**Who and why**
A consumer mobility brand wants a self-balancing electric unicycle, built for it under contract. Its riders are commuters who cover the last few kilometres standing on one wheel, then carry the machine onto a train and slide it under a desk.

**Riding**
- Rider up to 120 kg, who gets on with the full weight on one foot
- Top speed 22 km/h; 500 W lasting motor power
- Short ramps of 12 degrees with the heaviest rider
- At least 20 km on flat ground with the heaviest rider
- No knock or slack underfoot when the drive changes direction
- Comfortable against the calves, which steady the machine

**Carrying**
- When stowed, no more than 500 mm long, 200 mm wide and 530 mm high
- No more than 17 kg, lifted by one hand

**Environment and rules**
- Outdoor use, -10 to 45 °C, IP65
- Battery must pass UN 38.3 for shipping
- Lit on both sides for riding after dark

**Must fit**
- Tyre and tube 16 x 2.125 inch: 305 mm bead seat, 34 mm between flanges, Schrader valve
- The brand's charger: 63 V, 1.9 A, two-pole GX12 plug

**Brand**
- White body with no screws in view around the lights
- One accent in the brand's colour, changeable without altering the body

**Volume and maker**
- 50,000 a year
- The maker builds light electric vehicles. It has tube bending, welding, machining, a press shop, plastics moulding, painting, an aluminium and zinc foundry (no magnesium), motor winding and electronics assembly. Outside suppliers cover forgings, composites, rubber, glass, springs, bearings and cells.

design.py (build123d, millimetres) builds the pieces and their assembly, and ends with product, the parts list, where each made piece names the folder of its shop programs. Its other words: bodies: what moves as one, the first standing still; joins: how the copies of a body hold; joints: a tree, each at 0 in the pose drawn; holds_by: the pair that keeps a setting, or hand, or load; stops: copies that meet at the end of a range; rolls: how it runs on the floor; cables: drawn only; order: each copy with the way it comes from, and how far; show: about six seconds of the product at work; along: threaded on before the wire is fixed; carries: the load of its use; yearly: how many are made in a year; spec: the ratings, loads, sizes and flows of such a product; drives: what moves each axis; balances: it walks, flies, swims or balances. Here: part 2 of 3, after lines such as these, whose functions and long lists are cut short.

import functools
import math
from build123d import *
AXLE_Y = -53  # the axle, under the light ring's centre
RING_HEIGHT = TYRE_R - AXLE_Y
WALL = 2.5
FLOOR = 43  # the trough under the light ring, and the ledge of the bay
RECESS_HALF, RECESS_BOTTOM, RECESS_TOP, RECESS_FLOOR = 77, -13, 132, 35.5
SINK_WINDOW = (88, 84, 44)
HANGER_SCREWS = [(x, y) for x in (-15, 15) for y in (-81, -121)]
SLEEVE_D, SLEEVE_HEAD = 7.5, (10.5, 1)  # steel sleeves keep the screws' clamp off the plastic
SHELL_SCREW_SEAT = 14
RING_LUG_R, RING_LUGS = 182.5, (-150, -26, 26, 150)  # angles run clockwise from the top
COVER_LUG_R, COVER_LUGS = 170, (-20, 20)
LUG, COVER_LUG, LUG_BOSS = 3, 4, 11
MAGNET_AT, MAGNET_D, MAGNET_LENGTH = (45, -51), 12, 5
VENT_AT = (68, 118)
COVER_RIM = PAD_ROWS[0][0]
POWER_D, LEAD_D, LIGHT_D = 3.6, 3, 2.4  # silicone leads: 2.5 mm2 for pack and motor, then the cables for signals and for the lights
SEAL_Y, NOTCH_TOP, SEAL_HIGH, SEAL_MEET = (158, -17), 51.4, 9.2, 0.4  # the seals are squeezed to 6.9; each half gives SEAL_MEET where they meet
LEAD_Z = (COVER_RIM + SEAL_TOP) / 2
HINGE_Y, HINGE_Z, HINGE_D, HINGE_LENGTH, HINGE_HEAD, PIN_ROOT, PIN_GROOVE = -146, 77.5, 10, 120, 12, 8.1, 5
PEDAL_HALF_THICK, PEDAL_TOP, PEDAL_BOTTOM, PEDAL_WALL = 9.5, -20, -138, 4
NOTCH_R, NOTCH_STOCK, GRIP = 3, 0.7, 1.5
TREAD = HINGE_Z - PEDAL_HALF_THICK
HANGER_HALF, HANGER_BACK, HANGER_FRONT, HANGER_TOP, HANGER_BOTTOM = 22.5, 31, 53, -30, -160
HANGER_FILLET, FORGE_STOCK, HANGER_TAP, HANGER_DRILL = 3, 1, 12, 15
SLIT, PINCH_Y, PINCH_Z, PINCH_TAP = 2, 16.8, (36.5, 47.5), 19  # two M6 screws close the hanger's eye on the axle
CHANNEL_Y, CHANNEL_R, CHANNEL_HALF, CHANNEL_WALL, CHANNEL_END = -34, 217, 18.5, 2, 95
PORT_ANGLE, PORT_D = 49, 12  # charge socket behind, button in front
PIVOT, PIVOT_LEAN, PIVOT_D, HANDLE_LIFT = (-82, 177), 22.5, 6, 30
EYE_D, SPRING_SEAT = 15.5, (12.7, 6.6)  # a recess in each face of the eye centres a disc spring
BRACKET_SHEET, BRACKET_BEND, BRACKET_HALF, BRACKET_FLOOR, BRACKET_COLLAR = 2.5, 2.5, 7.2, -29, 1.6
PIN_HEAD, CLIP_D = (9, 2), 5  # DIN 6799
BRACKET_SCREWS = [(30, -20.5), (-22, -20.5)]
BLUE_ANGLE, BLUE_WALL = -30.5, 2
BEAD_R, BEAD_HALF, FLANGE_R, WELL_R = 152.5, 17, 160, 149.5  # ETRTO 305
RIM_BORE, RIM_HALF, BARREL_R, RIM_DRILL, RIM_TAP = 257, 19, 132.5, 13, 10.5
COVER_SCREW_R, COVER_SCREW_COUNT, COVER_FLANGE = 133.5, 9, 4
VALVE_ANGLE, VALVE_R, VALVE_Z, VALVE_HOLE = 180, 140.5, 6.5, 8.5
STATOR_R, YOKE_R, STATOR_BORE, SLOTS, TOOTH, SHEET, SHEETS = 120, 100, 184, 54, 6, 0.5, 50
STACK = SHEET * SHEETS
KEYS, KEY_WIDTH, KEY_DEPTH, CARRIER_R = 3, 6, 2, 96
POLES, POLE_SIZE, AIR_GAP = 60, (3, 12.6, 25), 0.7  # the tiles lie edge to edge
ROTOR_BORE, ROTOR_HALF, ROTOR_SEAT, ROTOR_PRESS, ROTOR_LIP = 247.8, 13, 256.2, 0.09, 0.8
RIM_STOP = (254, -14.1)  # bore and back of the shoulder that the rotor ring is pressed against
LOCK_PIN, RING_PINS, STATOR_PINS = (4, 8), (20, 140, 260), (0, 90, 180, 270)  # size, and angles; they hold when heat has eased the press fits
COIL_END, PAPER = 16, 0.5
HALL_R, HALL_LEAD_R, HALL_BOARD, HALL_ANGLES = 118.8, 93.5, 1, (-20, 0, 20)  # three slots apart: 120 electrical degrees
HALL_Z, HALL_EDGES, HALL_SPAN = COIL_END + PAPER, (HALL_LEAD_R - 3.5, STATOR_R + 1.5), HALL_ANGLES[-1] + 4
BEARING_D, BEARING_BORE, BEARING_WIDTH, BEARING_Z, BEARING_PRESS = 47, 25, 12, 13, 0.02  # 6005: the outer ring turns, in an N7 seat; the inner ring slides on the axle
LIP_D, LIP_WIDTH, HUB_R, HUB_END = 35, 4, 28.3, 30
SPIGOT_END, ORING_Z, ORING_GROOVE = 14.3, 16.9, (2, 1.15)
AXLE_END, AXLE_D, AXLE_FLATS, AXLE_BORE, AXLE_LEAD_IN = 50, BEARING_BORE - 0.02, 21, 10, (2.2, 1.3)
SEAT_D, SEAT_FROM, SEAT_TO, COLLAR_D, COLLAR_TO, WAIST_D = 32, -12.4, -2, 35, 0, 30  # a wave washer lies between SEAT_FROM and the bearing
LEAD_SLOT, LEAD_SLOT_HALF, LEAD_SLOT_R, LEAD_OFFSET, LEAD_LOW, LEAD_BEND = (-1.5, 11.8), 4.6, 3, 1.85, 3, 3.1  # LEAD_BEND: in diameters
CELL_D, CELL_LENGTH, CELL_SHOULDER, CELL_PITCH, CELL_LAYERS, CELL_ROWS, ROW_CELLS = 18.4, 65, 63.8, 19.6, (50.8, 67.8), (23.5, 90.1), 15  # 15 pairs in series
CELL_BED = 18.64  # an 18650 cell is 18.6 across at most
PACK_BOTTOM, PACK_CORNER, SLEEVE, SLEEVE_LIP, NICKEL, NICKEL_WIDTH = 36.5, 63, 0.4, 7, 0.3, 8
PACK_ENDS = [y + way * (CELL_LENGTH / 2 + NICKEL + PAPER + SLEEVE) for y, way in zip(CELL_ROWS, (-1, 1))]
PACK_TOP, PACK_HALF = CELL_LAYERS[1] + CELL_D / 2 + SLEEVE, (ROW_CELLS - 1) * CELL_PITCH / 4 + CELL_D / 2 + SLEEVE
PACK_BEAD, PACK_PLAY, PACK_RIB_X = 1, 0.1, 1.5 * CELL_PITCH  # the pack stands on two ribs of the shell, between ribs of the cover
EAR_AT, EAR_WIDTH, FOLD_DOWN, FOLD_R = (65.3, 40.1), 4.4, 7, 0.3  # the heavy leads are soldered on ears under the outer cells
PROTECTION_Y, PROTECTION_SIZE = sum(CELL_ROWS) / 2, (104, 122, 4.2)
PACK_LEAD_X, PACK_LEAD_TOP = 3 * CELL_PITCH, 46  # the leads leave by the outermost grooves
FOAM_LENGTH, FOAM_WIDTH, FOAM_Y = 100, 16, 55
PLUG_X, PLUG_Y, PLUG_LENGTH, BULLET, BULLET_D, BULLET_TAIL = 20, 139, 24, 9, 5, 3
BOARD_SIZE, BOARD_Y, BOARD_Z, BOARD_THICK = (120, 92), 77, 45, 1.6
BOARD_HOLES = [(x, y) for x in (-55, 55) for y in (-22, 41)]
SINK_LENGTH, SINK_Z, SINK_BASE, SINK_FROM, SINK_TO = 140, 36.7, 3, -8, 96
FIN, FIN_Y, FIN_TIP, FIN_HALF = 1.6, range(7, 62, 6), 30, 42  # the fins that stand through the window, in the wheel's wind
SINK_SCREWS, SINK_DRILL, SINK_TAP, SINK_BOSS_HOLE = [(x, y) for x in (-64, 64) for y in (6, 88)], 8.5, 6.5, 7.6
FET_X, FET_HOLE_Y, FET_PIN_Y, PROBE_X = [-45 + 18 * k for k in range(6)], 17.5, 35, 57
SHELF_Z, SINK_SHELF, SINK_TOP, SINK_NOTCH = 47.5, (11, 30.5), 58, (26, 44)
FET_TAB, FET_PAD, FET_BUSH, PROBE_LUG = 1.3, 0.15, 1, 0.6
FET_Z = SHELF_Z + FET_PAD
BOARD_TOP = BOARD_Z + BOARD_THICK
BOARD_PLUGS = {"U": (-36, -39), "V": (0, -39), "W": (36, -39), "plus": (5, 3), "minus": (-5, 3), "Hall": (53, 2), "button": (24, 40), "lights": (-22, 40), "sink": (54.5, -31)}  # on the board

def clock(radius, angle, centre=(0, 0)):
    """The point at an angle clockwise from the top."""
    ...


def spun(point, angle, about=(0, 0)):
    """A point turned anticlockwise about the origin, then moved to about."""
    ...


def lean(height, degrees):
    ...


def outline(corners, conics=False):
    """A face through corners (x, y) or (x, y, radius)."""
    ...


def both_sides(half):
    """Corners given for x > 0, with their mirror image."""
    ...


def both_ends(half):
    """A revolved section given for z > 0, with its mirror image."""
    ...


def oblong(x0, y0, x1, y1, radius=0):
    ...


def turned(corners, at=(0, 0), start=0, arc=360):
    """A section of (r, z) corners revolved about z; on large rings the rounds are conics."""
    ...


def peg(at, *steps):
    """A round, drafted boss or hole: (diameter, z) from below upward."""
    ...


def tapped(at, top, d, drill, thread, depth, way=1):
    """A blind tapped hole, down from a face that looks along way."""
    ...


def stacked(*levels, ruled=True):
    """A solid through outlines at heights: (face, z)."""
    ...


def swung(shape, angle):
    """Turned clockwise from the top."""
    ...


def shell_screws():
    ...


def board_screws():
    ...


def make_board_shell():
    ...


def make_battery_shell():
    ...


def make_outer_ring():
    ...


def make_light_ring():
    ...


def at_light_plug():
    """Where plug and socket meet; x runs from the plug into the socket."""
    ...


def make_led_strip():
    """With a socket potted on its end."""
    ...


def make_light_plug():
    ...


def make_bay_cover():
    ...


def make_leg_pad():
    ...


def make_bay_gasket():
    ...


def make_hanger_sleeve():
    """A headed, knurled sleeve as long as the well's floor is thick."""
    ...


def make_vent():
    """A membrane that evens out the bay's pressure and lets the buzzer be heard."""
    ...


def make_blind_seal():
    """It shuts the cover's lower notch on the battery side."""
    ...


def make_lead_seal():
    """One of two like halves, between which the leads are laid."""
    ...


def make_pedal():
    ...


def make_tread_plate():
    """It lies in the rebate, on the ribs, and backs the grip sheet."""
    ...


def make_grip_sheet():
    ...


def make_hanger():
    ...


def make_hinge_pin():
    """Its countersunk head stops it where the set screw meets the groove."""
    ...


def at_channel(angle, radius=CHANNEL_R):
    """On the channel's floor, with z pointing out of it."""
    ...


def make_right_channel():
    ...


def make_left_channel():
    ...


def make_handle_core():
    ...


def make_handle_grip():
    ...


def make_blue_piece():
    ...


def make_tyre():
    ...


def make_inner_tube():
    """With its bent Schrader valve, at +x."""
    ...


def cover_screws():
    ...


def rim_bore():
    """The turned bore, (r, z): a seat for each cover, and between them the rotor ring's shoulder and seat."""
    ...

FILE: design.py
def rim_casting(stock=0):
    """stock: on the bore and on both faces of the barrel."""
    bore, end, flange = RIM_BORE / 2 - stock, RIM_HALF + stock, BEAD_HALF + 3
    stop, back = RIM_STOP[0] / 2 - stock, RIM_STOP[1] - stock
    barrel = [(bore, -end), (bore - 0.25, back), (stop + 0.1, back), (stop, -ROTOR_HALF), (ROTOR_SEAT / 2 - stock, end)] if stock else rim_bore()
    with BuildPart() as rim:
        add(turned(barrel + both_ends([(BARREL_R, end), (BARREL_R + 0.7, 2, 1.5), (WELL_R - 3.3, 2, 1.5), (WELL_R - 2.8, 12.4, 2), (BEAD_R - 2.8, 15, 1.5), (BEAD_R - 2.5, flange, 2), (FLANGE_R, flange, 0.6),
                                       (FLANGE_R, BEAD_HALF + 0.25, 1.2), (BEAD_R, BEAD_HALF, 0.05), (BEAD_R, 12.2, 1), (WELL_R, 10.9, 0.3)])))
        for k in range(COVER_SCREW_COUNT):  # screw bosses
            boss = lambda d: outline([(BARREL_R - 2, -6 - d), (COVER_SCREW_R + 5 + d, -4.7 - d, 4.2 + d), (COVER_SCREW_R + 5 + d, 4.7 + d, 4.2 + d), (BARREL_R - 2, 6 + d)])
            add(swung(stacked((boss(0), -end), (boss(0.7), 0), (boss(0), end)), 360 * k / COVER_SCREW_COUNT))
        add([peg(at, (3.45, s * 3.4), (4.1, s * (RIM_HALF + 1))) for at in cover_screws() for s in (1, -1)], mode=Mode.SUBTRACT)  # cored for the tap drill
    return rim.part


def make_rim():
    with BuildPart() as rim:
        add(rim_casting())
        add([tapped(at, s * RIM_HALF, 5, 4.2, RIM_TAP, RIM_DRILL, s) for at in cover_screws() for s in (1, -1)], mode=Mode.SUBTRACT)
        add(pin_holes(ring_pin_places()), mode=Mode.SUBTRACT)
        with Locations(Rot(0, 0, VALVE_ANGLE) * Pos(WELL_R - 1, 0, VALVE_Z) * Rot(0, 90, 0)):
            Cylinder(VALVE_HOLE / 2, 9, mode=Mode.SUBTRACT)
    return rim.part


def ring_pin_places():
    """From inside, through the rotor ring into the rim; the magnets cover them."""
    return [Rot(0, 0, a) * Pos(ROTOR_BORE / 2 + 0.3, 0) * ALONG_X for a in RING_PINS]


def stator_pin_places():
    """Half in the axle and half in the carrier; glue fills their fit, and the wave washer keeps them in."""
    return [Pos(*spun((SEAT_D / 2, 0), a), SEAT_FROM + 0.3) for a in STATOR_PINS]


def pin_holes(places, play=-0.02):
    """Milled when the two pieces have been pressed together."""
    d, long = LOCK_PIN
    return [peg((0, 0), (d + play, -1), (d + play, long + 0.3)).moved(place) for place in places]


def make_lock_pin():
    d, long = LOCK_PIN
    with BuildPart() as pin:
        add(peg((0, 0), (d - 0.6, 0), (d, 0.4), (d, long - 0.4), (d - 0.6, long)))
    return pin.part


def make_rotor_ring():
    """Knurled outside; the magnets stand on the lip at its end."""
    outside, inside = (ROTOR_SEAT + ROTOR_PRESS) / 2, ROTOR_BORE / 2
    lip = [(inside - ROTOR_LIP, -ROTOR_HALF), (inside - ROTOR_LIP, -STACK / 2), (inside, -STACK / 2), (inside, ROTOR_HALF - 0.4), (inside + 0.4, ROTOR_HALF)]
    with BuildPart() as ring:
        add(turned(lip + both_ends([(outside - 0.5, ROTOR_HALF), (outside, ROTOR_HALF - 0.5)])))
        add(pin_holes(ring_pin_places()), mode=Mode.SUBTRACT)
    return ring.part


def make_rotor_magnet():
    """A tile with a round back, at +x."""
    thick, wide, long = POLE_SIZE
    with BuildPart() as magnet:
        with BuildSketch():
            with Locations((STATOR_R + AIR_GAP + thick, 0)):
                Rectangle(2 * thick, wide)
            Circle(ROTOR_BORE / 2 - 0.04, mode=Mode.INTERSECT)
        extrude(amount=long / 2, both=True)
    return magnet.part


def cover_bore():
    """The turned bore, (r, z) from the inside: bearing seat, shoulder and the lip seal's seat."""
    seat, lip, shoulder = (BEARING_D - BEARING_PRESS) / 2, LIP_D / 2, BEARING_Z + BEARING_WIDTH
    return [(seat + 0.5, BEARING_Z), (seat, BEARING_Z + 0.5), (seat, shoulder), (lip, shoulder), (lip, HUB_END)]


def cover_spigot():
    """The turned spigot with its O-ring groove, (r, z) from the flange inward."""
    r, (wide, deep) = RIM_BORE / 2 - 0.04, ORING_GROOVE
    return [(r, RIM_HALF), (r, ORING_Z + wide / 2), (r - deep, ORING_Z + wide / 2), (r - deep, ORING_Z - wide / 2), (r, ORING_Z - wide / 2), (r, SPIGOT_END + 0.5), (r - 0.5, SPIGOT_END)]


def motor_cover_casting(stock=0):
    """stock: on all that is turned."""
    face, top = RIM_HALF - stock, RIM_HALF + COVER_FLANGE
    if stock:
        shoulder = BEARING_Z + BEARING_WIDTH - stock
        bore = [(BEARING_D / 2 - stock, BEARING_Z), (BEARING_D / 2 - stock - 0.4, shoulder), (LIP_D / 2 - stock, shoulder), (LIP_D / 2 - stock - 0.2, HUB_END)]
        spigot = [(RIM_BORE / 2 + stock + 0.2, face), (RIM_BORE / 2 + stock, SPIGOT_END - stock)]
    else:
        bore, spigot = cover_bore(), cover_spigot()
    with BuildPart() as cover:
        add(turned(bore + [(HUB_R - 0.2, HUB_END, 1), (HUB_R + 0.2, top + 3.5, 1.5), (116, top + 1.2, 20), (123, top, 10), (BARREL_R, top, 1), (BARREL_R + 0.15, face)] + spigot
                   + [(124.4, SPIGOT_END - stock), (124.1, top - 2.2, 2), (HUB_R + 0.5, top + 0.7, 1.5), (HUB_R, BEARING_Z, 0.5)]))
        ear = lambda d: outline([(BARREL_R - 2.8, -8.5 - d), (COVER_SCREW_R + 5.1 + d, -4.1 - d, 4 + d), (COVER_SCREW_R + 5.1 + d, 4.1 + d, 4 + d), (BARREL_R - 2.8, 8.5 + d)])
        rib = Solid.make_loft([Plane.YZ.offset(r) * outline(both_sides([(1.5, top + 1.5), (1.5 - lean(top + 1.5 - z, 2.5), z)])).outer_wire() for r, z in ((HUB_R - 0.8, BEARING_Z + 2), (85, top - 1.6))], True)
        for k in range(COVER_SCREW_COUNT):
            add(swung(stacked((ear(0.15), face), (ear(0), top)), 360 * k / COVER_SCREW_COUNT))
            add(swung(rib, 360 * (k + 0.5) / COVER_SCREW_COUNT))
    return cover.part


def make_motor_cover():
    with BuildPart() as cover:
        add(motor_cover_casting())
        with Locations(*[(*at, RIM_HALF + COVER_FLANGE) for at in cover_screws()]):
            Hole(2.75, COVER_FLANGE)
    return cover.part


# ================================================================ Stator and axle

def slot_corners(k):
    """The slot that opens at k pitches from +x. Three mouths are wider, for the Hall sensors."""
    half = 180 / SLOTS
    angle = 2 * half * k
    mouth = 2.2 if any(abs((angle - a + 180) % 360 - 180) < 1 for a in HALL_ANGLES) else 1.4
    side = [spun((r, -TOOTH / 2), half) for r in (YOKE_R, STATOR_R - 3.2)] + [(STATOR_R - 2.4, mouth), (math.sqrt(STATOR_R ** 2 - mouth ** 2), mouth)]
    return [spun(p, angle) for p in [(x, -y) for x, y in side[::-1]] + side]


def key_corners(k, play=0):
    r, half = STATOR_BORE / 2, KEY_WIDTH / 2 + play
    return [spun(p, 360 * (k + 0.5) / KEYS) for p in ((r + 2, -half), (r + 2, half), (r - KEY_DEPTH - play, half), (r - KEY_DEPTH - play, -half))]


def lamination_bore():
    with BuildSketch() as bore:
        Circle(STATOR_BORE / 2)
        for k in range(KEYS):
            add(outline(key_corners(k)), mode=Mode.SUBTRACT)
    return bore.face()


def make_lamination():
    slots = [slot_corners(k) for k in range(SLOTS)]
    edges = []
    for k, (slot, following) in enumerate(zip(slots, slots[1:] + slots[:1])):
        edges += [Edge.make_line(a, b) for a, b in zip(slot, slot[1:])]
        edges.append(Edge.make_three_point_arc(slot[-1], spun((STATOR_R, 0), 360 * (k + 0.5) / SLOTS), following[0]))
    with BuildPart() as lamination:
        extrude(Face(Wire(edges), [lamination_bore().outer_wire()]), SHEET, dir=(0, 0, 1))
    return lamination.part


def make_winding():
    """A coil on each tooth, and the ring of links that joins them in star."""
    pitch = math.tan(math.pi / SLOTS)
    wrap = lambda r: Plane.YZ.offset(r) * outline(both_sides([(r * pitch - 0.35, COIL_END, 2.2), (r * pitch - 0.35, -COIL_END, 2.2)])).outer_wire()
    coil = Solid.make_loft([wrap(YOKE_R + 0.6), wrap(STATOR_R - 4.6)], True) - Solid.make_box(30, TOOTH + 0.6, STACK, Plane((YOKE_R - 5, -TOOTH / 2 - 0.3, -STACK / 2)))
    with BuildPart() as winding:
        add(turned([(YOKE_R - 2.5, STACK / 2 + 0.5), (YOKE_R + 1.5, STACK / 2 + 0.5), (YOKE_R + 1.5, COIL_END - 0.5), (YOKE_R - 2.5, COIL_END - 0.5)]))
        add([swung(coil, 360 * (k + 0.5) / SLOTS) for k in range(SLOTS)])
    return winding.part


def carrier_windows():
    window = lambda d: outline([(*spun((32 + d, 0), 0), 5 - d), (*spun((83 - d, 0), -22), 7 - d), (*spun((85 - d, 0), 0), 60), (*spun((83 - d, 0), 22), 7 - d)])
    return [swung(stacked((window(0.3), SEAT_FROM + 2), (window(0), SEAT_FROM + 8)), 60 * k) for k in range(6)]


def carrier_casting(stock=0):
    """stock: on the two seats and their shoulders."""
    seat, foot, top, web = STATOR_BORE / 2 - 0.06 + stock, -STACK / 2 + stock, STACK / 2, SEAT_FROM + 3
    bore, boss = SEAT_D / 2 - stock, SEAT_D / 2 + 6.6
    hub = [(bore - 0.4, SEAT_FROM), (bore, SEAT_TO + stock)] if stock else [(bore, SEAT_FROM), (bore, SEAT_TO - 0.5), (bore + 0.5, SEAT_TO)]
    edge = [(seat, top), (seat + 0.5, foot)] if stock else [(seat - 0.5, top), (seat, top - 0.5), (seat, foot)]
    with BuildPart() as carrier:
        add(turned(hub + [(boss, SEAT_TO + stock), (boss + 0.3, web + 4, 1.5), (86.4, web + 4, 1.5), (87.1, top)] + edge
                   + [(CARRIER_R - 0.1, foot), (CARRIER_R, -top - 3), (87, -top - 3, 1), (86.7, web, 1.5), (boss + 0.4, web, 1), (boss + 0.2, SEAT_FROM, 0.5)]))
        rib = Solid.make_loft([Plane.YZ.offset(r) * outline(both_sides([(1.9 - lean(z - web - 3, 2), z), (1.9, web + 3)])).outer_wire() for r, z in ((boss - 0.6, SEAT_TO - 0.5), (87.5, 4))], True)
        add([swung(rib, 60 * k + 30) for k in range(6)])
        add(carrier_windows(), mode=Mode.SUBTRACT)
        add([stacked((outline(key_corners(k, 0.15)), -top), (outline(key_corners(k, 0.6)), top + 1)) for k in range(KEYS)], mode=Mode.SUBTRACT)
    return carrier.part


def make_stator_carrier():
    with BuildPart() as carrier:
        add(carrier_casting())
        add(pin_holes(stator_pin_places(), 0.02), mode=Mode.SUBTRACT)
    return carrier.part


def axle_end(way):
    """(r, z) from one end to its shoulder: one ground seat for hanger, lip seal and bearing."""
    r, (across, along) = AXLE_D / 2, AXLE_LEAD_IN
    return [(r - across, way * AXLE_END), (r, way * (AXLE_END - along)), (r, BEARING_Z if way > 0 else SEAT_FROM)]


def axle_section():
    seat = SEAT_D / 2 + 0.025  # pressed into the carrier
    middle = [(WAIST_D / 2, BEARING_Z), (WAIST_D / 2, COLLAR_TO), (COLLAR_D / 2, COLLAR_TO), (COLLAR_D / 2, SEAT_TO), (seat, SEAT_TO), (seat, SEAT_FROM + 1), (seat - 0.4, SEAT_FROM)]
    return axle_end(1) + middle + axle_end(-1)[::-1]


def lead_way(inset=0):
    """The bore for the motor's leads, and the slot by which they enter it."""
    bore, half = AXLE_BORE - 2 * inset, LEAD_SLOT_HALF - inset
    with BuildPart() as way:
        add(peg((0, 0), (0, inset), (bore, 0.3 * AXLE_BORE + inset), (bore, AXLE_END - 1), (bore + 2, AXLE_END)))
        extrude(Plane.YZ.offset(inset) * oblong(-half, LEAD_SLOT[0] + inset, half, LEAD_SLOT[1] - inset, LEAD_SLOT_R - inset), 20, dir=(1, 0, 0))
    return way.part


def make_axle():
    with BuildPart() as axle:
        add(turned([(0, AXLE_END), *axle_section(), (0, -AXLE_END)]))
        add(lead_way(), mode=Mode.SUBTRACT)
        add(pin_holes(stator_pin_places(), 0.02), mode=Mode.SUBTRACT)
        with Locations(*[(x * (AXLE_FLATS / 2 + 5), 0, z * (HANGER_BACK + 15)) for x in (1, -1) for z in (1, -1)]):
            Box(10, AXLE_D, 30, mode=Mode.SUBTRACT)
    return axle.part


def make_axle_potting():
    """It fills slot and bore round the four leads: it seals the motor, and keeps the leads off the steel."""
    bend = LEAD_BEND * POWER_D
    with BuildPart() as potting:
        add(lead_way(0.02))
        add(peg((0, 0), (COLLAR_D, -2), (COLLAR_D, AXLE_END - 3)), mode=Mode.INTERSECT)
        for x in (-LEAD_OFFSET, LEAD_OFFSET):
            for y in (-LEAD_OFFSET, LEAD_OFFSET):
                with BuildLine(Plane.XZ.offset(y)) as path:
                    FilletPolyline((x, AXLE_END), (x, LEAD_LOW + x), (20, LEAD_LOW + x), radius=bend)
                sweep(Plane(origin=(x, -y, AXLE_END)) * Face(Wire.make_circle((LEAD_D if x > 0 < y else POWER_D) / 2)), path.line, mode=Mode.SUBTRACT)
    return potting.part


def make_wave_washer():
    """It presses on the far bearing and takes up the end play. Free it is 1.5 high; its waves are left out"""
    return washer(BEARING_BORE + 0.3, SEAT_D - 1, BEARING_Z + SEAT_FROM + 0.2)


def ring_sector(inner, outer, span):
    """About the axle."""
    with BuildLine() as line:
        for r in (inner, outer):
            ThreePointArc([spun((r, 0), a) for a in (-span, 0, span)])
        for a in (-span, span):
            Line(spun((inner, 0), a), spun((outer, 0), a))
    return Face(Wire(line.edges()))


def hall_board_outline():
    """The lead's joints lie inside the coils and the sensors' outside them."""
    return ring_sector(*HALL_EDGES, HALL_SPAN)


def make_hall_insulator():
    """Fish paper between the coils and the board."""
    with BuildPart() as paper:
        extrude(ring_sector(YOKE_R - 3, STATOR_R - 3, HALL_SPAN + 1), PAPER, dir=(0, 0, 1))
    return paper.part


def hall_holes():
    """(x, y, diameter): three legs for each sensor, and the lead's five cores."""
    return [(*spun((HALL_R, y), a), 0.75) for a in HALL_ANGLES for y in (-1.27, 0, 1.27)] + [(HALL_LEAD_R, 4 * k, 0.7) for k in range(-2, 3)]


def make_hall_board():
    with BuildPart() as board:
        extrude(hall_board_outline(), HALL_BOARD, dir=(0, 0, 1))
        for x, y, d in hall_holes():
            with Locations((x, y)):
                Hole(d / 2)
    return board.part


def make_hall_sensor():
    """TO-92 flat, in a slot's mouth at +x."""
    with BuildPart() as sensor:
        with Locations((HALL_R, 0, STACK / 2 - 2)):
            Box(1.5, 4.3, 3)
        with Locations(*[(HALL_R, y, STACK / 2 - 0.5) for y in (-1.27, 0, 1.27)]):
            Cylinder(0.3, HALL_Z + HALL_BOARD + 1.3 - STACK / 2, align=(Align.CENTER, Align.CENTER, Align.MIN))
    return sensor.part


# ================================================================ Handle bracket and pin

def bracket_ear():
    """(along, up) about the pivot, from the end of the bend."""
    root = BRACKET_FLOOR + BRACKET_BEND
    return [(37, root), (37, -14.5, 4), (7, -9, 3), (7, 7, 6.9), (-4, 7, 6.9), (-29, -15.5, 4), (-29, root)]


def make_handle_bracket():
    outside, bottom, root = BRACKET_HALF + BRACKET_SHEET, BRACKET_FLOOR - BRACKET_SHEET, BRACKET_FLOOR + BRACKET_BEND
    section = [(bottom, outside, BRACKET_BEND + BRACKET_SHEET), (root + 1, outside), (root + 1, BRACKET_HALF), (BRACKET_FLOOR, BRACKET_HALF, BRACKET_BEND)]
    ear = bracket_ear()
    with BuildPart() as bracket:
        extrude(Plane.YZ.offset(ear[-1][0]) * outline(both_ends(section)), ear[0][0] - ear[-1][0], dir=(1, 0, 0))
        for z in (BRACKET_HALF, -outside):
            extrude(outline(ear).moved(Pos(0, 0, z)), BRACKET_SHEET, dir=(0, 0, 1))
        add([peg(at, (4 + BRACKET_SHEET, s * (BRACKET_HALF - BRACKET_COLLAR)), (4 + BRACKET_SHEET, s * outside)) for at in BRACKET_SCREWS for s in (1, -1)])
        Hole(PIVOT_D / 2 + 0.05)
        with Locations(*BRACKET_SCREWS):
            Hole(2)
    return bracket.part


def handle_pin_sizes():
    """Shank radius, the groove's two sides and the tip, from under the head."""
    grip = 2 * (BRACKET_HALF + BRACKET_SHEET)
    return PIVOT_D / 2 - 0.03, grip + 0.05, grip + 0.8, grip + 3


def make_handle_pin():
    r, near, far, tip = handle_pin_sizes()
    head, high = PIN_HEAD
    with BuildPart() as pin:
        add(turned([(0, -high), (head / 2, -high, 0.4), (head / 2, 0), (r, 0), (r, near), (CLIP_D / 2, near), (CLIP_D / 2, far), (r, far), (r, tip - 0.5), (r - 0.5, tip), (0, tip)]))
    return pin.part


# ================================================================ Pack

def cell_centres():
    """(x, z) of one row. Cells 1 and 2, 3 and 4 and so on are parallel pairs; the last cells of the two rows are a pair too."""
    return [((k - (ROW_CELLS - 1) / 2) * CELL_PITCH / 2, CELL_LAYERS[k % 2]) for k in range(ROW_CELLS)]


def plus_way(row, k):
    """Where a cell's plus points along y. The current runs out along the lower row and back along the upper one."""
    return (-1) ** (row + k // 2)


def make_cell():
    with BuildPart() as cell:
        add(peg((0, 0), (17.6, 0), (CELL_D, 0.5), (CELL_D, CELL_SHOULDER - 0.5), (17.6, CELL_SHOULDER), (6.6, CELL_SHOULDER), (6.6, CELL_LENGTH)))
    return cell.part


def make_cell_ring():
    """Fish paper on the can's shoulder, round the plus pole."""
    return washer(8, CELL_D - 0.4, PAPER)


def cell_beds(more=0):
    """Half round, and open toward the cell's own side of the pack."""
    r, beds = CELL_BED / 2 + more, []
    for k, (x, z) in enumerate(cell_centres()):
        out = 1 if k % 2 else -1
        mouth = [Edge.make_line(*ends) for ends in (((r, 0), (r + 0.1, 3 * out)), ((r + 0.1, 3 * out), (-r - 0.1, 3 * out)), ((-r - 0.1, 3 * out), (-r, 0)))]
        bed = Face(Wire([Edge.make_three_point_arc((-r, 0), (0, -r * out), (r, 0)), *mouth]))
        beds.append(Solid.extrude(Plane.XZ.offset(-100) * bed.moved(Pos(x, z)), (0, -200, 0)))
    return beds


def make_cell_cradle():
    """Between the two layers of one row, with a wall between each two neighbours."""
    low, high = CELL_LAYERS
    half, long = cell_centres()[-2][0] + 6, CELL_LENGTH / 2 - 2.5
    with BuildPart() as cradle:
        add(stacked(*[(oblong(-half - d, -long - d, half + d, long + d), z) for d, z in ((0, low - 1), (0.2, (low + high) / 2), (0, high + 1))]))
        add(cell_beds(), mode=Mode.SUBTRACT)
    return cradle.part


def nickel_outline(cells, ear=None, width=EAR_WIDTH):
    """It reaches half a strip's width past these cells' centres; an ear runs from the last of them. Seen along the cells."""
    points, r = [Vector(*cell_centres()[k]) for k in cells], NICKEL_WIDTH / 2
    with BuildSketch(mode=Mode.PRIVATE) as blank:
        with Locations(points[0]):
            Circle(r)
        for a, b in [(a, b) for a in points for b in points if a.X < b.X and (b - a).length < CELL_PITCH + 1]:
            with Locations((a + b) / 2):
                SlotCenterToCenter((b - a).length, NICKEL_WIDTH, math.degrees(math.atan2(b.Y - a.Y, b.X - a.X)))
        for corners in zip(points, points[1:], points[2:]):
            add(Face(Wire.make_polygon(corners if (corners[1] - corners[0]).cross(corners[2] - corners[0]).Z > 0 else corners[::-1])))
        if ear:
            a, b = points[-1], Vector(*ear)
            with Locations((a + b) / 2):
                SlotCenterToCenter((b - a).length, width, math.degrees(math.atan2(b.Y - a.Y, b.X - a.X)))
    return blank.face()


def nickel_plate(*words):
    """Spot welded on the cells' ends."""
    with BuildPart() as plate:
        extrude(nickel_outline(*words), NICKEL, dir=(0, 0, 1))
    return plate.part


def make_cell_link():
    """It joins the plus poles of one pair to the minus poles of the next."""
    return nickel_plate((0, 1, 2, 3))


def make_end_tab():
    """The pack's minus or plus, on the first pair of a row; its ear leads away from the next cell."""
    return nickel_plate((1, 0), (-EAR_AT[0], EAR_AT[1]))


def make_turn_link():
    """From the shared pair's plus to the upper row."""
    return nickel_plate((-3, -2, -1), EAR_AT)


def make_bridge_tab():
    """The shared pair's other plus; a heavy lead joins it to the turn link."""
    return nickel_plate((-1,), EAR_AT)


def make_fold_link():
    """From the lower row to both minus poles of the shared pair. It is welded flat, and folds as the rows are laid end to end"""
    (x, z), thick, r = cell_centres()[-1], 2 * (NICKEL + PAPER), NICKEL_WIDTH / 2
    foot = z - FOLD_DOWN
    fold = [(z, 0), (foot, 0, FOLD_R + NICKEL), (foot, thick, FOLD_R + NICKEL), (z, thick), (z, thick - NICKEL), (foot + NICKEL, thick - NICKEL, FOLD_R), (foot + NICKEL, NICKEL, FOLD_R), (z, NICKEL)]
    with BuildPart() as link:
        extrude(Plane.YZ.offset(x - r) * outline(fold), NICKEL_WIDTH, dir=(1, 0, 0))
        extrude(nickel_outline((-1,)), NICKEL, dir=(0, 0, 1))
        extrude(nickel_outline((-3, -2, -1)).moved(Pos(0, 0, thick - NICKEL)), NICKEL, dir=(0, 0, 1))
    return link.part


def pack_lead_ways(more=0):
    """The leads run in the grooves between the two outer cells on each side: (x, z) across the pack."""
    return [extrude(oblong(x - 4.6, PACK_BOTTOM + 1.5 - more, x + 4.6 + more * (x > 0), PACK_LEAD_TOP, 1.5), 2, both=True, mode=Mode.PRIVATE) for x in (-PACK_LEAD_X, PACK_LEAD_X)]


def make_row_insulator():
    """Self-adhesive fish paper on each end of each row; its notches pass the leads, the board and the fold link."""
    (high, top), (low, middle) = cell_centres()[-2:]
    with BuildPart() as paper:
        extrude(outline(both_sides([(high + 4.5, top + 8, 6), (low + 9.5, middle, 6), (EAR_AT[0] + 2, PACK_BOTTOM + 1.5, 3)])), PAPER, dir=(0, 0, 1))
        add(pack_lead_ways(20), mode=Mode.SUBTRACT)
        extrude(oblong(-PACK_LEAD_X, 0, PACK_LEAD_X, middle - CELL_D / 2), PAPER, dir=(0, 0, 1), mode=Mode.SUBTRACT)
    return paper.part


def make_board_insulator():
    """Self-adhesive fish paper between a row and the protection board."""
    half, long = PROTECTION_SIZE[0] / 2 + 1.5, CELL_LENGTH / 2 - 0.5
    with BuildPart() as paper:
        extrude(oblong(-half, -long, half, long, 2), PAPER, dir=(0, 0, 1))
    return paper.part


def pack_section(inset):
    low, high = cell_centres()[-1], cell_centres()[-2]
    radius = CELL_D / 2 + SLEEVE
    return Face(outline(both_sides([high, low, (PACK_CORNER, PACK_BOTTOM + radius)])).outer_wire().offset_2d(radius - inset))


def pack_body(inset):
    with BuildPart() as body:
        extrude(Plane.XZ.offset(inset - PACK_ENDS[1]) * pack_section(inset), PACK_ENDS[1] - PACK_ENDS[0] - 2 * inset, dir=(0, -1, 0))
        chamfer([e for k in (0, -1) for e in body.faces().sort_by(Axis.Y)[k].edges()], 1.2 - 0.6 * inset)
    return body.part


def make_pack_sleeve():
    """Its ends are shrunk over the paper."""
    with BuildPart() as sleeve:
        add(pack_body(0))
        add(pack_body(SLEEVE), mode=Mode.SUBTRACT)
        extrude(Plane.XZ * pack_section(SLEEVE_LIP), PACK_ENDS[1] + 1, both=True, mode=Mode.SUBTRACT)
        add([way.moved(Pos(0, PACK_ENDS[1] + 0.6) * Rot(90, 0, 0)) for way in pack_lead_ways()], mode=Mode.SUBTRACT)
    return sleeve.part


def make_pack_sealant():
    """A white bead along the edge of the sleeve's end; it stops short of the leads."""
    with BuildPart() as bead:
        extrude(pack_section(SLEEVE_LIP - 3), PACK_BEAD, dir=(0, 0, 1))
        extrude(pack_section(SLEEVE_LIP + 0.5), PACK_BEAD, dir=(0, 0, 1), mode=Mode.SUBTRACT)
        extrude(oblong(-EAR_AT[0], PACK_BOTTOM, EAR_AT[0], PACK_LEAD_TOP + 1), PACK_BEAD, dir=(0, 0, 1), mode=Mode.SUBTRACT)
    return bead.part


def make_protection_board():
    """Its flat back lies on the cells' paper, and its parts look away from them, under an aluminium plate."""
    wide, long, thick = PROTECTION_SIZE
    with BuildPart() as board:
        extrude(oblong(-wide / 2, -long / 2, wide / 2, long / 2, 2).moved(Pos(0, 0, thick)), 1.2, dir=(0, 0, -1))
        extrude(oblong(6 - wide / 2, 6 - long / 2, wide / 2 - 6, long / 2 - 6, 1), thick, dir=(0, 0, 1))
    return board.part


def foam_strip(thick):
    with BuildPart() as strip:
        extrude(oblong(-FOAM_WIDTH / 2, -FOAM_LENGTH / 2, FOAM_WIDTH / 2, FOAM_LENGTH / 2), thick, dir=(0, 0, 1))
    return strip.part


def make_floor_foam():
    return foam_strip(1.5)


def make_cover_foam():
    return foam_strip(5)


def plug(long, wide, high, socket):
    """One half of a keyed two-pole plug, from its lead end along +x; the socket takes the other's nose."""
    body = lambda d: outline([(-wide / 2 + d, -high / 2 + d), (wide / 2 - 2.5, -high / 2 + d), (wide / 2 - d, -high / 2 + 2.5), (wide / 2 - d, high / 2 - 2.5), (wide / 2 - 2.5, high / 2 - d), (-wide / 2 + d, high / 2 - d)])
    with BuildPart() as half:
        extrude(Plane.YZ * body(0), long, dir=(1, 0, 0))
        extrude(Plane.YZ.offset(long) * body(1), 7, dir=(-1 if socket else 1, 0, 0), mode=Mode.SUBTRACT if socket else Mode.ADD)
    return half.part


def make_power_socket():
    return plug(16, 16, 8.2, True)


def make_power_plug():
    return plug(PLUG_LENGTH - 16, 16, 8.2, False)


def make_charge_socket_half():
    return plug(15, 10, 7, True)


def make_charge_plug():
    return plug(PLUG_LENGTH - 15, 10, 7, False)


# ================================================================ Electronics

def main_board_holes():
    """(x, y, diameter): screws, heavy leads, and the transistors' legs."""
    leads = [(*BOARD_PLUGS[name], BULLET_TAIL) for name in ("U", "V", "W", "plus", "minus")]
    return [(x, y, 3.2) for x, y in BOARD_HOLES] + leads + [(x + dx, FET_PIN_Y - BOARD_Y, 1.1) for x in FET_X for dx in (-2.54, 0, 2.54)]


def main_board_outline():
    return oblong(-BOARD_SIZE[0] / 2, -BOARD_SIZE[1] / 2, BOARD_SIZE[0] / 2, BOARD_SIZE[1] / 2, 3)


def make_main_board():
    with BuildPart() as board:
        extrude(main_board_outline(), BOARD_THICK, dir=(0, 0, 1))
        for x, y, d in main_board_holes():
            with Locations((x, y)):
                Hole(d / 2)
    return board.part


def sink_section():
    """(y, z): a plate with fins on the wheel's side, a shelf for the transistors, and a finned bar along the lower edge."""
    base, root, (near, far) = SINK_Z + SINK_BASE, SINK_TOP - 7, SINK_SHELF
    fins = [corner for y in FIN_Y for corner in ((y - FIN / 2, SINK_Z), (y - FIN / 2, FIN_TIP), (y + FIN / 2, FIN_TIP), (y + FIN / 2, SINK_Z))]
    bar = [(1.5, base), (1.5, SINK_TOP), (-0.4, SINK_TOP), (-0.4, root), (-2.4, root), (-2.4, SINK_TOP), (-4.1, SINK_TOP), (-4.1, root), (-6.1, root), (-6.1, SINK_TOP), (SINK_FROM, SINK_TOP)]
    return [(SINK_FROM, SINK_Z), *fins, (SINK_TO, SINK_Z), (SINK_TO, base), (far, base), (far, SHELF_Z), (near, SHELF_Z), (near, base)] + bar


def sink_boss_holes():
    """The shell's bosses for the board stand through the plate."""
    return [(x, y) for x, y in board_screws() if y < SINK_TO]


def shelf_screws():
    return [(x, FET_HOLE_Y) for x in (*FET_X, PROBE_X)]


def make_heat_sink():
    with BuildPart() as sink:
        extrude(Plane.YZ * outline(sink_section()), SINK_LENGTH / 2, both=True)
        with Locations((0, SINK_FROM + 5, SINK_NOTCH[1] + 10)):  # the motor's leads pass here
            Box(SINK_NOTCH[0], 14, 20, mode=Mode.SUBTRACT)
        with Locations(*[(s * (FIN_HALF + 20), SINK_TO / 2, SINK_Z - 5) for s in (1, -1)]):  # lands for the sealant
            Box(40, SINK_TO, 10, mode=Mode.SUBTRACT)
        for holes, d in ((SINK_SCREWS, 3.3), (sink_boss_holes(), SINK_BOSS_HOLE)):
            with Locations(*[(x, y, SINK_Z + SINK_BASE) for x, y in holes]):
                Hole(d / 2, SINK_BASE)
        add([tapped(at, SHELF_Z, 3, 2.5, SINK_TAP, SINK_DRILL) for at in shelf_screws()], mode=Mode.SUBTRACT)
    return sink.part


def make_sink_gasket():
    """A bead of sealant round the window, bonded to floor and sink, so that it needs no squeeze."""
    wide, high, y = SINK_WINDOW
    with BuildPart() as bead:
        for d, mode in ((5.5, Mode.ADD), (0.5, Mode.SUBTRACT)):
            extrude(oblong(-wide / 2 - d, y - high / 2 - d, wide / 2 + d, y + high / 2 + d, 3 + d), SINK_Z - RECESS_FLOOR, dir=(0, 0, 1), mode=mode)
    return bead.part


def make_thermal_pad():
    """For TO-220, about its screw hole."""
    with BuildPart() as pad:
        extrude(oblong(-6.5, -5, 6.5, 13), FET_PAD, dir=(0, 0, 1))
        Hole(1.6)
    return pad.part


def make_mosfet_bush():
    """Its flange lies on the transistor's tab, at z = 0."""
    with BuildPart() as bush:
        add(turned([(1.55, 0.1 - FET_TAB), (1.8, 0.1 - FET_TAB), (1.8, 0), (3, 0), (3, FET_BUSH), (1.55, FET_BUSH)]))
    return bush.part


def make_sink_probe():
    """A thermistor potted in a ring lug."""
    with BuildPart() as probe:
        extrude(oblong(-3, -3, 3, 6, 2.9), PROBE_LUG, dir=(0, 0, 1))
        extrude(oblong(-1.8, 5, 1.8, 12), 3.4, dir=(0, 0, 1))
        Hole(1.6)
    return probe.part


def make_mosfet():
    """TO-220 on its back, about its screw hole. Its legs are 13.5 long as sold: 5.1 to the knee, and 6.6 down through the board."""
    knee = FET_PIN_Y - FET_HOLE_Y
    with BuildPart() as fet:
        extrude(oblong(-5, -2.8, 5, 12.4), FET_TAB, dir=(0, 0, 1))
        extrude(oblong(-5, 3.4, 5, 12.4), 4.5, dir=(0, 0, 1))
        Hole(1.85)
        for x in (-2.54, 0, 2.54):
            add(Solid.make_box(0.8, knee - 12, 0.5, Plane((x - 0.4, 12, 2.5))))
            add(peg((x, knee), (0.9, BOARD_Z - FET_Z - 1.2), (0.9, 3)))
    return fet.part


def make_phase_socket():
    """Bullet socket; its tail is soldered through the board, whose top is at z = 0."""
    with BuildPart() as socket:
        add(peg((0, 0), (BULLET_TAIL - 0.1, -BOARD_THICK - 1), (BULLET_TAIL - 0.1, 0), (BULLET_D + 0.9, 0), (BULLET_D + 0.9, BULLET)))
        add(peg((0, 0), (BULLET_D, BULLET - 7), (BULLET_D, BULLET)), mode=Mode.SUBTRACT)
    return socket.part


def make_phase_plug():
    """Its sleeve reaches down over the socket."""
    with BuildPart() as pin:
        add(peg((0, 0), (BULLET_D + 1.9, 2), (BULLET_D + 1.9, 2 * BULLET - 2), (POWER_D + 0.8, 2 * BULLET)))
        add(peg((0, 0), (BULLET_D + 1, 1), (BULLET_D + 1, BULLET)), mode=Mode.SUBTRACT)
        add(peg((0, 0), (BULLET_D - 1, BULLET - 6.5), (BULLET_D + 0.02, BULLET - 5.5), (BULLET_D + 0.02, BULLET)))
    return pin.part


def make_charge_port():
    """GX12 two-pole panel socket with its sealing washer; the panel's face is at z = 0."""
    with BuildPart() as port:
        add(peg((0, 0), (10, -11), (10, -8), (PORT_D, -8), (PORT_D, 0), (15, 0), (15, 1.6), (PORT_D, 1.6), (PORT_D, 6)))
        add(peg((0, 0), (9, 0), (9, 6)), mode=Mode.SUBTRACT)
        add([peg((x, 0), (1.5, -1), (1.5, 4)) for x in (-2, 2)])
    return port.part


def make_port_cap():
    with BuildPart() as cap:
        add(turned([(0, 8.2), (7.5, 7.8, 1.6), (7.5, 1.7), (PORT_D / 2 - 0.1, 1.7), (PORT_D / 2 - 0.1, 6), (0, 6)]))
    return cap.part


def make_power_button():
    """12 mm sealed push button; the panel's face is at z = 0."""
    with BuildPart() as button:
        add(peg((0, 0), (10, -11), (10, -8), (PORT_D, -8), (PORT_D, 0), (15, 0), (14, 2), (9, 2), (9, 3.5), (8, 4)))
    return button.part


def make_panel_nut():
    return nut(PORT_D, 15, 2.5)


# ================================================================ Standard parts

def screw(d, length, head, high, key, dome=0):
    with BuildPart() as part:
        add(turned([(0, -length), (d / 2 - 0.1 * d, -length), (d / 2, 0.12 * d - length), (d / 2, 0), (head / 2, 0), (head / 2, high, dome or 0.1 * d), (0, high)]))
        with BuildSketch(Plane.XY.offset(high)):
            if key:
                RegularPolygon(key / 2, 6, major_radius=False)
            else:
                Rectangle(0.9 * d, 0.2 * d)
                Rectangle(0.2 * d, 0.9 * d)
        extrude(amount=-0.55 * high, mode=Mode.SUBTRACT)
    return part.part


def tapping_screw(d, length, head, high):
    with BuildPart() as part:
        add(screw(d, length, head, high, 0, 0.55 * high))
        add(turned([(0.1 * d, -length), (d, -length), (d, 0.8 * d - length), (d / 2, 0.8 * d - length)]), mode=Mode.SUBTRACT)
    return part.part


def nut(d, flats, high):
    with BuildPart() as part:
        with BuildSketch():
            RegularPolygon(flats / 2, 6, major_radius=False)
            Circle(d / 2, mode=Mode.SUBTRACT)
        extrude(amount=high)
        add(peg((0, 0), (flats, 0), (1.16 * flats, 0.18 * high), (1.16 * flats, 0.82 * high), (flats, high)), mode=Mode.INTERSECT)
    return part.part


def washer(bore, outside, thick):
    with BuildPart() as part:
        add(turned([(bore / 2, 0), (outside / 2, 0), (outside / 2, thick), (bore / 2, thick)]))
    return part.part


def make_set_screw():
    with BuildPart() as part:
        add(peg((0, 0), (4, -5), (5, -4.5), (5, 0)))
        with BuildSketch():
            RegularPolygon(1.25, 6, major_radius=False)
        extrude(amount=-2, mode=Mode.SUBTRACT)
    return part.part


def make_e_clip():
    with BuildPart() as clip:
        add(washer(5, 11, 0.7))
        with Locations((5, 0)):
            Box(10, 4.1, 2, mode=Mode.SUBTRACT)
    return clip.part


def make_disc_spring():
    """DIN 2093 B 12.5, at its free height of 0.85; fitted it is 0.6 high, and presses with about 240 N. Its cone leads it into the bracket."""
    with BuildPart() as spring:
        add(turned([(3.1, 0.85), (3.1, 0.35), (6.25, 0), (6.25, 0.5)]))
    return spring.part


def make_screw_plug():
    """Pressed into a hanger screw's well, over the head."""
    with BuildPart() as cap:
        add(turned([(4.9, 0), (5.56, 0), (5.64, 3.6, 0.4), (0, 3.6), (0, 2.5), (4.9, 2.5)]))
    return cap.part


def make_pin_plug():
    """Its stem sits in the set screw's socket, and its head under the hanger's face."""
    with BuildPart() as cap:
        add(peg((0, 0), (2.54, -1.8), (2.54, 0), (4.8, 0), (4.8, 0.6)))
    return cap.part


def make_magnet():
    with BuildPart() as magnet:
        add(peg((0, 0), (MAGNET_D, 0), (MAGNET_D, MAGNET_LENGTH)))
    return magnet.part


def make_o_ring():
    with BuildPart() as ring:
        Torus(RIM_BORE / 2 - 0.75, 0.75)
    return ring.part


def make_lip_seal():
    outside, lip = LIP_D / 2, BEARING_BORE / 2
    with BuildPart() as seal:
        add(turned([(outside, 0), (outside, LIP_WIDTH), (lip + 0.6, LIP_WIDTH), (lip, 1.4), (lip, 0.6), (lip + 1.6, 0.6), (lip + 1.8, LIP_WIDTH - 1.2), (outside - 1.2, LIP_WIDTH - 1.2), (outside - 1.2, 0)]))
    return seal.part


# ================================================================ Places

RIGHT = Pos(0, 0, RING_HEIGHT) * Rot(0, 0, 90) * Rot(90, 0, 0)  # the board side; it rides toward +y
LEFT = Rot(0, 0, 180) * RIGHT  # the battery side
SIDES = (RIGHT, LEFT)
HUB = RIGHT * Pos(0, AXLE_Y)
HUB_ENDS = (HUB, HUB * Rot(180, 0, 0))
HINGES = [side * Pos(0, HINGE_Y, HINGE_Z) for side in SIDES]
HANDLE = RIGHT * Pos(*PIVOT)
BRACKET = HANDLE * Rot(0, 0, PIVOT_LEAN)
PORTS = [RIGHT * at_channel(a, CHANNEL_R + 0.15) for a in (-PORT_ANGLE, PORT_ANGLE)]
ALONG_X = Rot(0, 90, 0)
FLIP = Rot(180, 0, 0)

def on_board(name, up=0):
    x, y = BOARD_PLUGS[name]
    return x, BOARD_Y + y, BOARD_TOP + up


def cell_places():
    ways = [(y, x, z, plus_way(row, k)) for row, y in enumerate(CELL_ROWS) for k, (x, z) in enumerate(cell_centres())]
    return [LEFT * Pos(x, y - way * CELL_LENGTH / 2, z) * Rot(-90 * way, 0, 0) for y, x, z, way in ways]


def on_row_end(row, way, thick=NICKEL, gap=0, x=0):
    """For a flat piece on the end of a row that faces way."""
    return LEFT * Pos(x, CELL_ROWS[row] + way * (CELL_LENGTH / 2 + gap + thick / 2) + thick / 2) * Rot(90, 0, 0)


def links():
    """Row, first cell and end of each cell link."""
    return [(row, k, plus_way(0, k)) for row in (0, 1) for k in range(0, ROW_CELLS - 3, 2)]


if __name__ == "__main__":
    outer_ring, light_ring, led_strip, light_plug = make_outer_ring(), make_light_ring(), make_led_strip(), make_light_plug()
    bay_cover, leg_pad, bay_gasket, lead_seal = make_bay_cover(), make_leg_pad(), make_bay_gasket(), make_lead_seal()
    hanger, hanger_sleeve, pedal, tread_plate, grip_sheet = make_hanger(), make_hanger_sleeve(), make_pedal(), make_tread_plate(), make_grip_sheet()
    hinge_pin, set_screw, magnet = make_hinge_pin(), make_set_screw(), make_magnet()
    motor_cover, rotor_magnet, lamination, hall_sensor = make_motor_cover(), make_rotor_magnet(), make_lamination(), make_hall_sensor()
    inner_race, outer_race, lip_seal, o_ring = washer(BEARING_BORE, 32, BEARING_WIDTH), washer(32.4, BEARING_D, BEARING_WIDTH), make_lip_seal(), make_o_ring()
    thrust_washer, disc_spring, panel_nut = washer(10.2, 14, 4), make_disc_spring(), make_panel_nut()
    lock_pin, screw_plug, pin_plug = make_lock_pin(), make_screw_plug(), make_pin_plug()
    cell, cell_ring, cell_cradle, cell_link, end_tab = make_cell(), make_cell_ring(), make_cell_cradle(), make_cell_link(), make_end_tab()
    row_insulator, board_insulator, pack_sealant, floor_foam, cover_foam = make_row_insulator(), make_board_insulator(), make_pack_sealant(), make_floor_foam(), make_cover_foam()
    vent, phase_socket, phase_plug, mosfet, thermal_pad, mosfet_bush = make_vent(), make_phase_socket(), make_phase_plug(), make_mosfet(), make_thermal_pad(), make_mosfet_bush()
    m3x6, m3x8 = [screw(3, length, 5.6, 2.4, 0, 1.3) for length in (6, 8)]
    m4x8, cap_screw, m5x12, m6x40 = screw(4, 8, 7, 4, 3), screw(5, 12, 8.5, 5, 4), screw(5, 12, 9.5, 2.75, 3, 2.3), screw(6, 40, 10, 6, 5)
    st29, (st35, st35_long) = tapping_screw(2.9, 9.5, 5.5, 2.4), [tapping_screw(3.5, length, 6.6, 2.9) for length in (13, 25)]
    assembly = Compound(children=[
        HUB * make_axle(),  # Axle-1
        HUB * make_stator_carrier(),  # Stator carrier-1
        *[HUB * place * lock_pin for place in stator_pin_places()],  # Stator pin
        *[HUB * Pos(0, 0, k * SHEET - STACK / 2) * lamination for k in range(SHEETS)],  # Stator lamination
        HUB * make_winding(),  # Stator winding-1
        HUB * Pos(0, 0, COIL_END) * make_hall_insulator(),  # Hall insulator-1
        HUB * Pos(0, 0, HALL_Z) * make_hall_board(),  # Hall board-1
        *[HUB * Rot(0, 0, a) * hall_sensor for a in HALL_ANGLES],  # Hall sensor
        HUB * make_axle_potting(),  # Axle potting-1
        HUB * make_rim(),  # Rim-1
        HUB * make_rotor_ring(),  # Rotor ring-1
        *[HUB * place * lock_pin for place in ring_pin_places()],  # Ring pin
        *[HUB * Rot(0, 0, 360 * k / POLES) * rotor_magnet for k in range(POLES)],  # Rotor magnet
        *[end * motor_cover for end in HUB_ENDS],  # Motor cover
        *[end * Pos(0, 0, ORING_Z) * o_ring for end in HUB_ENDS],  # Cover O-ring
        *[end * Pos(*at, RIM_HALF + COVER_FLANGE) * cap_screw for end in HUB_ENDS for at in cover_screws()],  # Motor screw
        *[end * Pos(0, 0, BEARING_Z) * inner_race for end in HUB_ENDS],  # Bearing inner ring
        *[end * Pos(0, 0, BEARING_Z) * outer_race for end in HUB_ENDS],  # Bearing outer ring
        *[end * Pos(0, 0, HUB_END - LIP_WIDTH) * lip_seal for end in HUB_ENDS],  # Lip seal
        HUB * Pos(0, 0, SEAT_FROM) * FLIP * make_wave_washer(),  # Wave washer-1
        HUB * Rot(0, 0, VALVE_ANGLE) * make_inner_tube(),  # Inner tube-1
        HUB * make_tyre(),  # Tyre-1
        *[side * Pos(0, AXLE_Y) * hanger for side in SIDES],  # Hanger
        *[side * Pos(HANGER_HALF + FORGE_STOCK, AXLE_Y + PINCH_Y, z) * ALONG_X * m6x40 for side in SIDES for z in PINCH_Z],  # Pinch screw
        RIGHT * make_board_shell(),  # Board shell-1
        LEFT * make_battery_shell(),  # Battery shell-1
        *[side * Pos(*at, HANGER_FRONT) * hanger_sleeve for side in SIDES for at in HANGER_SCREWS],  # Hanger sleeve
        *[side * Pos(*at, HANGER_FRONT + WALL + SLEEVE_HEAD[1]) * m5x12 for side in SIDES for at in HANGER_SCREWS],  # Hanger screw
        *[side * Pos(*at, HANGER_FRONT + WALL + SLEEVE_HEAD[1] + 0.5) * screw_plug for side in SIDES for at in HANGER_SCREWS],  # Screw plug
        *[RIGHT * Pos(*at, SHELL_SCREW_SEAT) * st35_long for at in shell_screws()],  # Shell screw
        *[side * Pos(*MAGNET_AT, TREAD - GRIP - MAGNET_LENGTH) * magnet for side in SIDES],  # Shell magnet
        *[side * Pos(*VENT_AT, RECESS_FLOOR) * vent for side in SIDES],  # Vent
        RIGHT * make_right_channel(),  # Right channel-1
        LEFT * make_left_channel(),  # Left channel-1
        PORTS[0] * make_charge_port(),  # Charge port-1
        PORTS[0] * make_port_cap(),  # Port cap-1
        PORTS[1] * make_power_button(),  # Power button-1
        *[port * Pos(0, 0, -CHANNEL_WALL - 2.8) * panel_nut for port in PORTS],  # Panel nut
        RIGHT * at_channel(BLUE_ANGLE) * make_blue_piece(),  # Blue piece-1
        RIGHT * at_channel(BLUE_ANGLE, CHANNEL_R - CHANNEL_WALL) * FLIP * st29,  # Small screw-1
        BRACKET * make_handle_bracket(),  # Handle bracket-1
        *[BRACKET * Pos(*at) * turn * Pos(0, 0, BRACKET_HALF + BRACKET_SHEET + 3.5) * m4x8 for turn in (Pos(), FLIP) for at in BRACKET_SCREWS],  # Bracket screw
        HANDLE * make_handle_core(),  # Handle core-1
        HANDLE * make_handle_grip(),  # Handle grip-1
        HANDLE * Pos(0, 0, -BRACKET_HALF - BRACKET_SHEET) * make_handle_pin(),  # Handle pin-1
        *[HANDLE * turn * Pos(0, 0, SPRING_SEAT[1]) * disc_spring for turn in (Pos(), FLIP)],  # Disc spring
        BRACKET * Pos(0, 0, BRACKET_HALF + BRACKET_SHEET + 0.08) * Rot(0, 0, -90) * make_e_clip(),  # E-clip-1
        *[side * outer_ring for side in SIDES],  # Outer ring
        *[side * Pos(*clock(RING_LUG_R, a), FLOOR + LUG) * st35 for side in SIDES for a in RING_LUGS],  # Lug screw
        *[side * light_ring for side in SIDES],  # Light ring
        *[side * led_strip for side in SIDES],  # LED strip
        *[side * at_light_plug() * Pos(-7, 0) * light_plug for side in SIDES],  # Light plug
        *[side * bay_cover for side in SIDES],  # Bay cover
        *[side * Pos(*clock(COVER_LUG_R, a), COVER_RIM + COVER_LUG) * st35 for side in SIDES for a in COVER_LUGS],  # Cover screw
        *[side * leg_pad for side in SIDES],  # Leg pad
        *[side * Pos(0, 0, FLOOR) * bay_gasket for side in SIDES],  # Bay gasket
        *[side * Pos(0, y, LEAD_Z) * Rot(a, 0, 0) * Pos(0, -SEAL_MEET) * lead_seal for a in (-90, 90) for side, y in ((RIGHT, SEAL_Y[0]), (LEFT, SEAL_Y[0]), (RIGHT, SEAL_Y[1]))],  # Lead seal
        LEFT * Pos(0, SEAL_Y[1], LEAD_Z) * Rot(90, 0, 0) * make_blind_seal(),  # Blind seal-1
        RIGHT * Pos(0, 0, RECESS_FLOOR) * make_sink_gasket(),  # Sink gasket-1
        RIGHT * make_heat_sink(),  # Heat sink-1
        *[RIGHT * Pos(*at, SINK_Z + SINK_BASE) * st29 for at in SINK_SCREWS],  # Small screw
        *[RIGHT * Pos(x, FET_HOLE_Y, SHELF_Z) * thermal_pad for x in FET_X],  # Thermal pad
        RIGHT * Pos(0, BOARD_Y, BOARD_Z) * make_main_board(),  # Main board-1
        *[RIGHT * Pos(*at, BOARD_TOP) * st29 for at in board_screws()],  # Small screw
        *[RIGHT * Pos(x, FET_HOLE_Y, FET_Z) * mosfet for x in FET_X],  # MOSFET
        *[RIGHT * Pos(x, FET_HOLE_Y, FET_Z + FET_TAB) * mosfet_bush for x in FET_X],  # MOSFET bush
        *[RIGHT * Pos(x, FET_HOLE_Y, FET_Z + FET_TAB + FET_BUSH) * m3x8 for x in FET_X],  # MOSFET screw
        RIGHT * Pos(PROBE_X, FET_HOLE_Y, SHELF_Z) * make_sink_probe(),  # Sink probe-1
        RIGHT * Pos(PROBE_X, FET_HOLE_Y, SHELF_Z + PROBE_LUG) * m3x6,  # Probe screw-1
        *[RIGHT * Pos(*on_board(name)) * phase_socket for name in "UVW"],  # Phase socket
        *[RIGHT * Pos(*on_board(name)) * phase_plug for name in "UVW"],  # Phase plug
        *[place * cell for place in cell_places()],  # Cell
        *[place * Pos(0, 0, CELL_SHOULDER) * cell_ring for place in cell_places()],  # Cell ring
        *[LEFT * Pos(0, y) * cell_cradle for y in CELL_ROWS],  # Cell cradle
        *[on_row_end(row, way, x=k * CELL_PITCH / 2) * cell_link for row, k, way in links()],  # Cell link
        *[on_row_end(row, -1) * end_tab for row in (0, 1)],  # End tab
        on_row_end(1, -1) * make_fold_link(),  # Fold link-1
        on_row_end(1, 1) * make_turn_link(),  # Turn link-1
        on_row_end(0, -1) * make_bridge_tab(),  # Bridge tab-1
        *[on_row_end(row, way, PAPER, NICKEL) * row_insulator for row in (0, 1) for way in (-1, 1)],  # Row insulator
        *[LEFT * Pos(0, y, PACK_BOTTOM + SLEEVE + PROTECTION_SIZE[2]) * board_insulator for y in CELL_ROWS],  # Board insulator
        LEFT * Pos(0, PROTECTION_Y, PACK_BOTTOM + SLEEVE) * make_protection_board(),  # Protection board-1
        LEFT * make_pack_sleeve(),  # Pack sleeve-1
        *[LEFT * Pos(0, y) * Rot(90, 0, 0) * pack_sealant for y in (PACK_ENDS[0], PACK_ENDS[1] + PACK_BEAD)],  # Pack sealant
        *[LEFT * Pos(x, FOAM_Y, PACK_BOTTOM) * FLIP * floor_foam for x in (-36, 36)],  # Floor foam
        *[LEFT * Pos(x, FOAM_Y, PACK_TOP) * cover_foam for x in (-34, 0, 34)],  # Cover foam
        LEFT * Pos(-PLUG_X, PLUG_Y, FLOOR + 4.1) * Rot(0, 180, 0) * make_power_socket(),  # Power socket-1
        LEFT * Pos(-PLUG_X - PLUG_LENGTH, PLUG_Y, FLOOR + 4.1) * make_power_plug(),  # Power plug-1
        LEFT * Pos(PLUG_X, PLUG_Y, FLOOR + 3.5) * make_charge_socket_half(),  # Charge lead socket-1
        LEFT * Pos(PLUG_X + PLUG_LENGTH, PLUG_Y, FLOOR + 3.5) * Rot(0, 180, 0) * make_charge_plug(),  # Charge lead plug-1
        *[hinge * pedal for hinge in HINGES],  # Pedal
        *[hinge * Pos(0, 0, -PEDAL_HALF_THICK) * tread_plate for hinge in HINGES],  # Tread plate
        *[hinge * Pos(0, 0, -PEDAL_HALF_THICK - GRIP) * grip_sheet for hinge in HINGES],  # Grip sheet
        *[side * Pos(*MAGNET_AT, TREAD - GRIP) * magnet for side in SIDES],  # Pedal magnet
        *[hinge * ALONG_X * hinge_pin for hinge in HINGES],  # Hinge pin
        *[hinge * ALONG_X * turn * Pos(0, 0, HANGER_HALF + 0.1) * thrust_washer for hinge in HINGES for turn in (Pos(), FLIP)],  # Thrust washer
        *[hinge * Pos(0, 0, PIN_ROOT / 2 + 5) * set_screw for hinge in HINGES],  # Pin set screw
        *[hinge * Pos(0, 0, PIN_ROOT / 2 + 5) * pin_plug for hinge in HINGES],  # Pin plug
    ])


# ================================================================ Product

def world(place, *point):
    return [round(v, 2) for v in (place * Pos(*point)).position]


def copies(name, count, first=1):
    return [f"{name}-{k}" for k in range(first, first + count)]


def lead(colour, *corners, d=LEAD_D, bend=0):
    """A lead through corners in the board side's frame, bent at over three diameters."""
    points, through = [Vector(*world(RIGHT, *c)) for c in corners], []
    ways = [(b - a).normalized() for a, b in zip(points, points[1:])]
    stations = [(points[0], ways[0])]
    for p, a, b in zip(points[1:-1], ways, ways[1:]):
        back = LEAD_BEND * max(d, bend) * math.tan(math.radians(a.get_angle(b)) / 2)
        stations += [(p - a * back, a), (p + b * back, b)]
    for p, way in stations + [(points[-1], ways[-1])]:
        if not through or math.dist(through[-1][1], tuple(p)) > d / 2:
            through.append(["frame", [round(v, 2) for v in p], [round(v, 3) for v in way]])
    return {"d": d, "finish": f"{colour} rubber", "through": through}
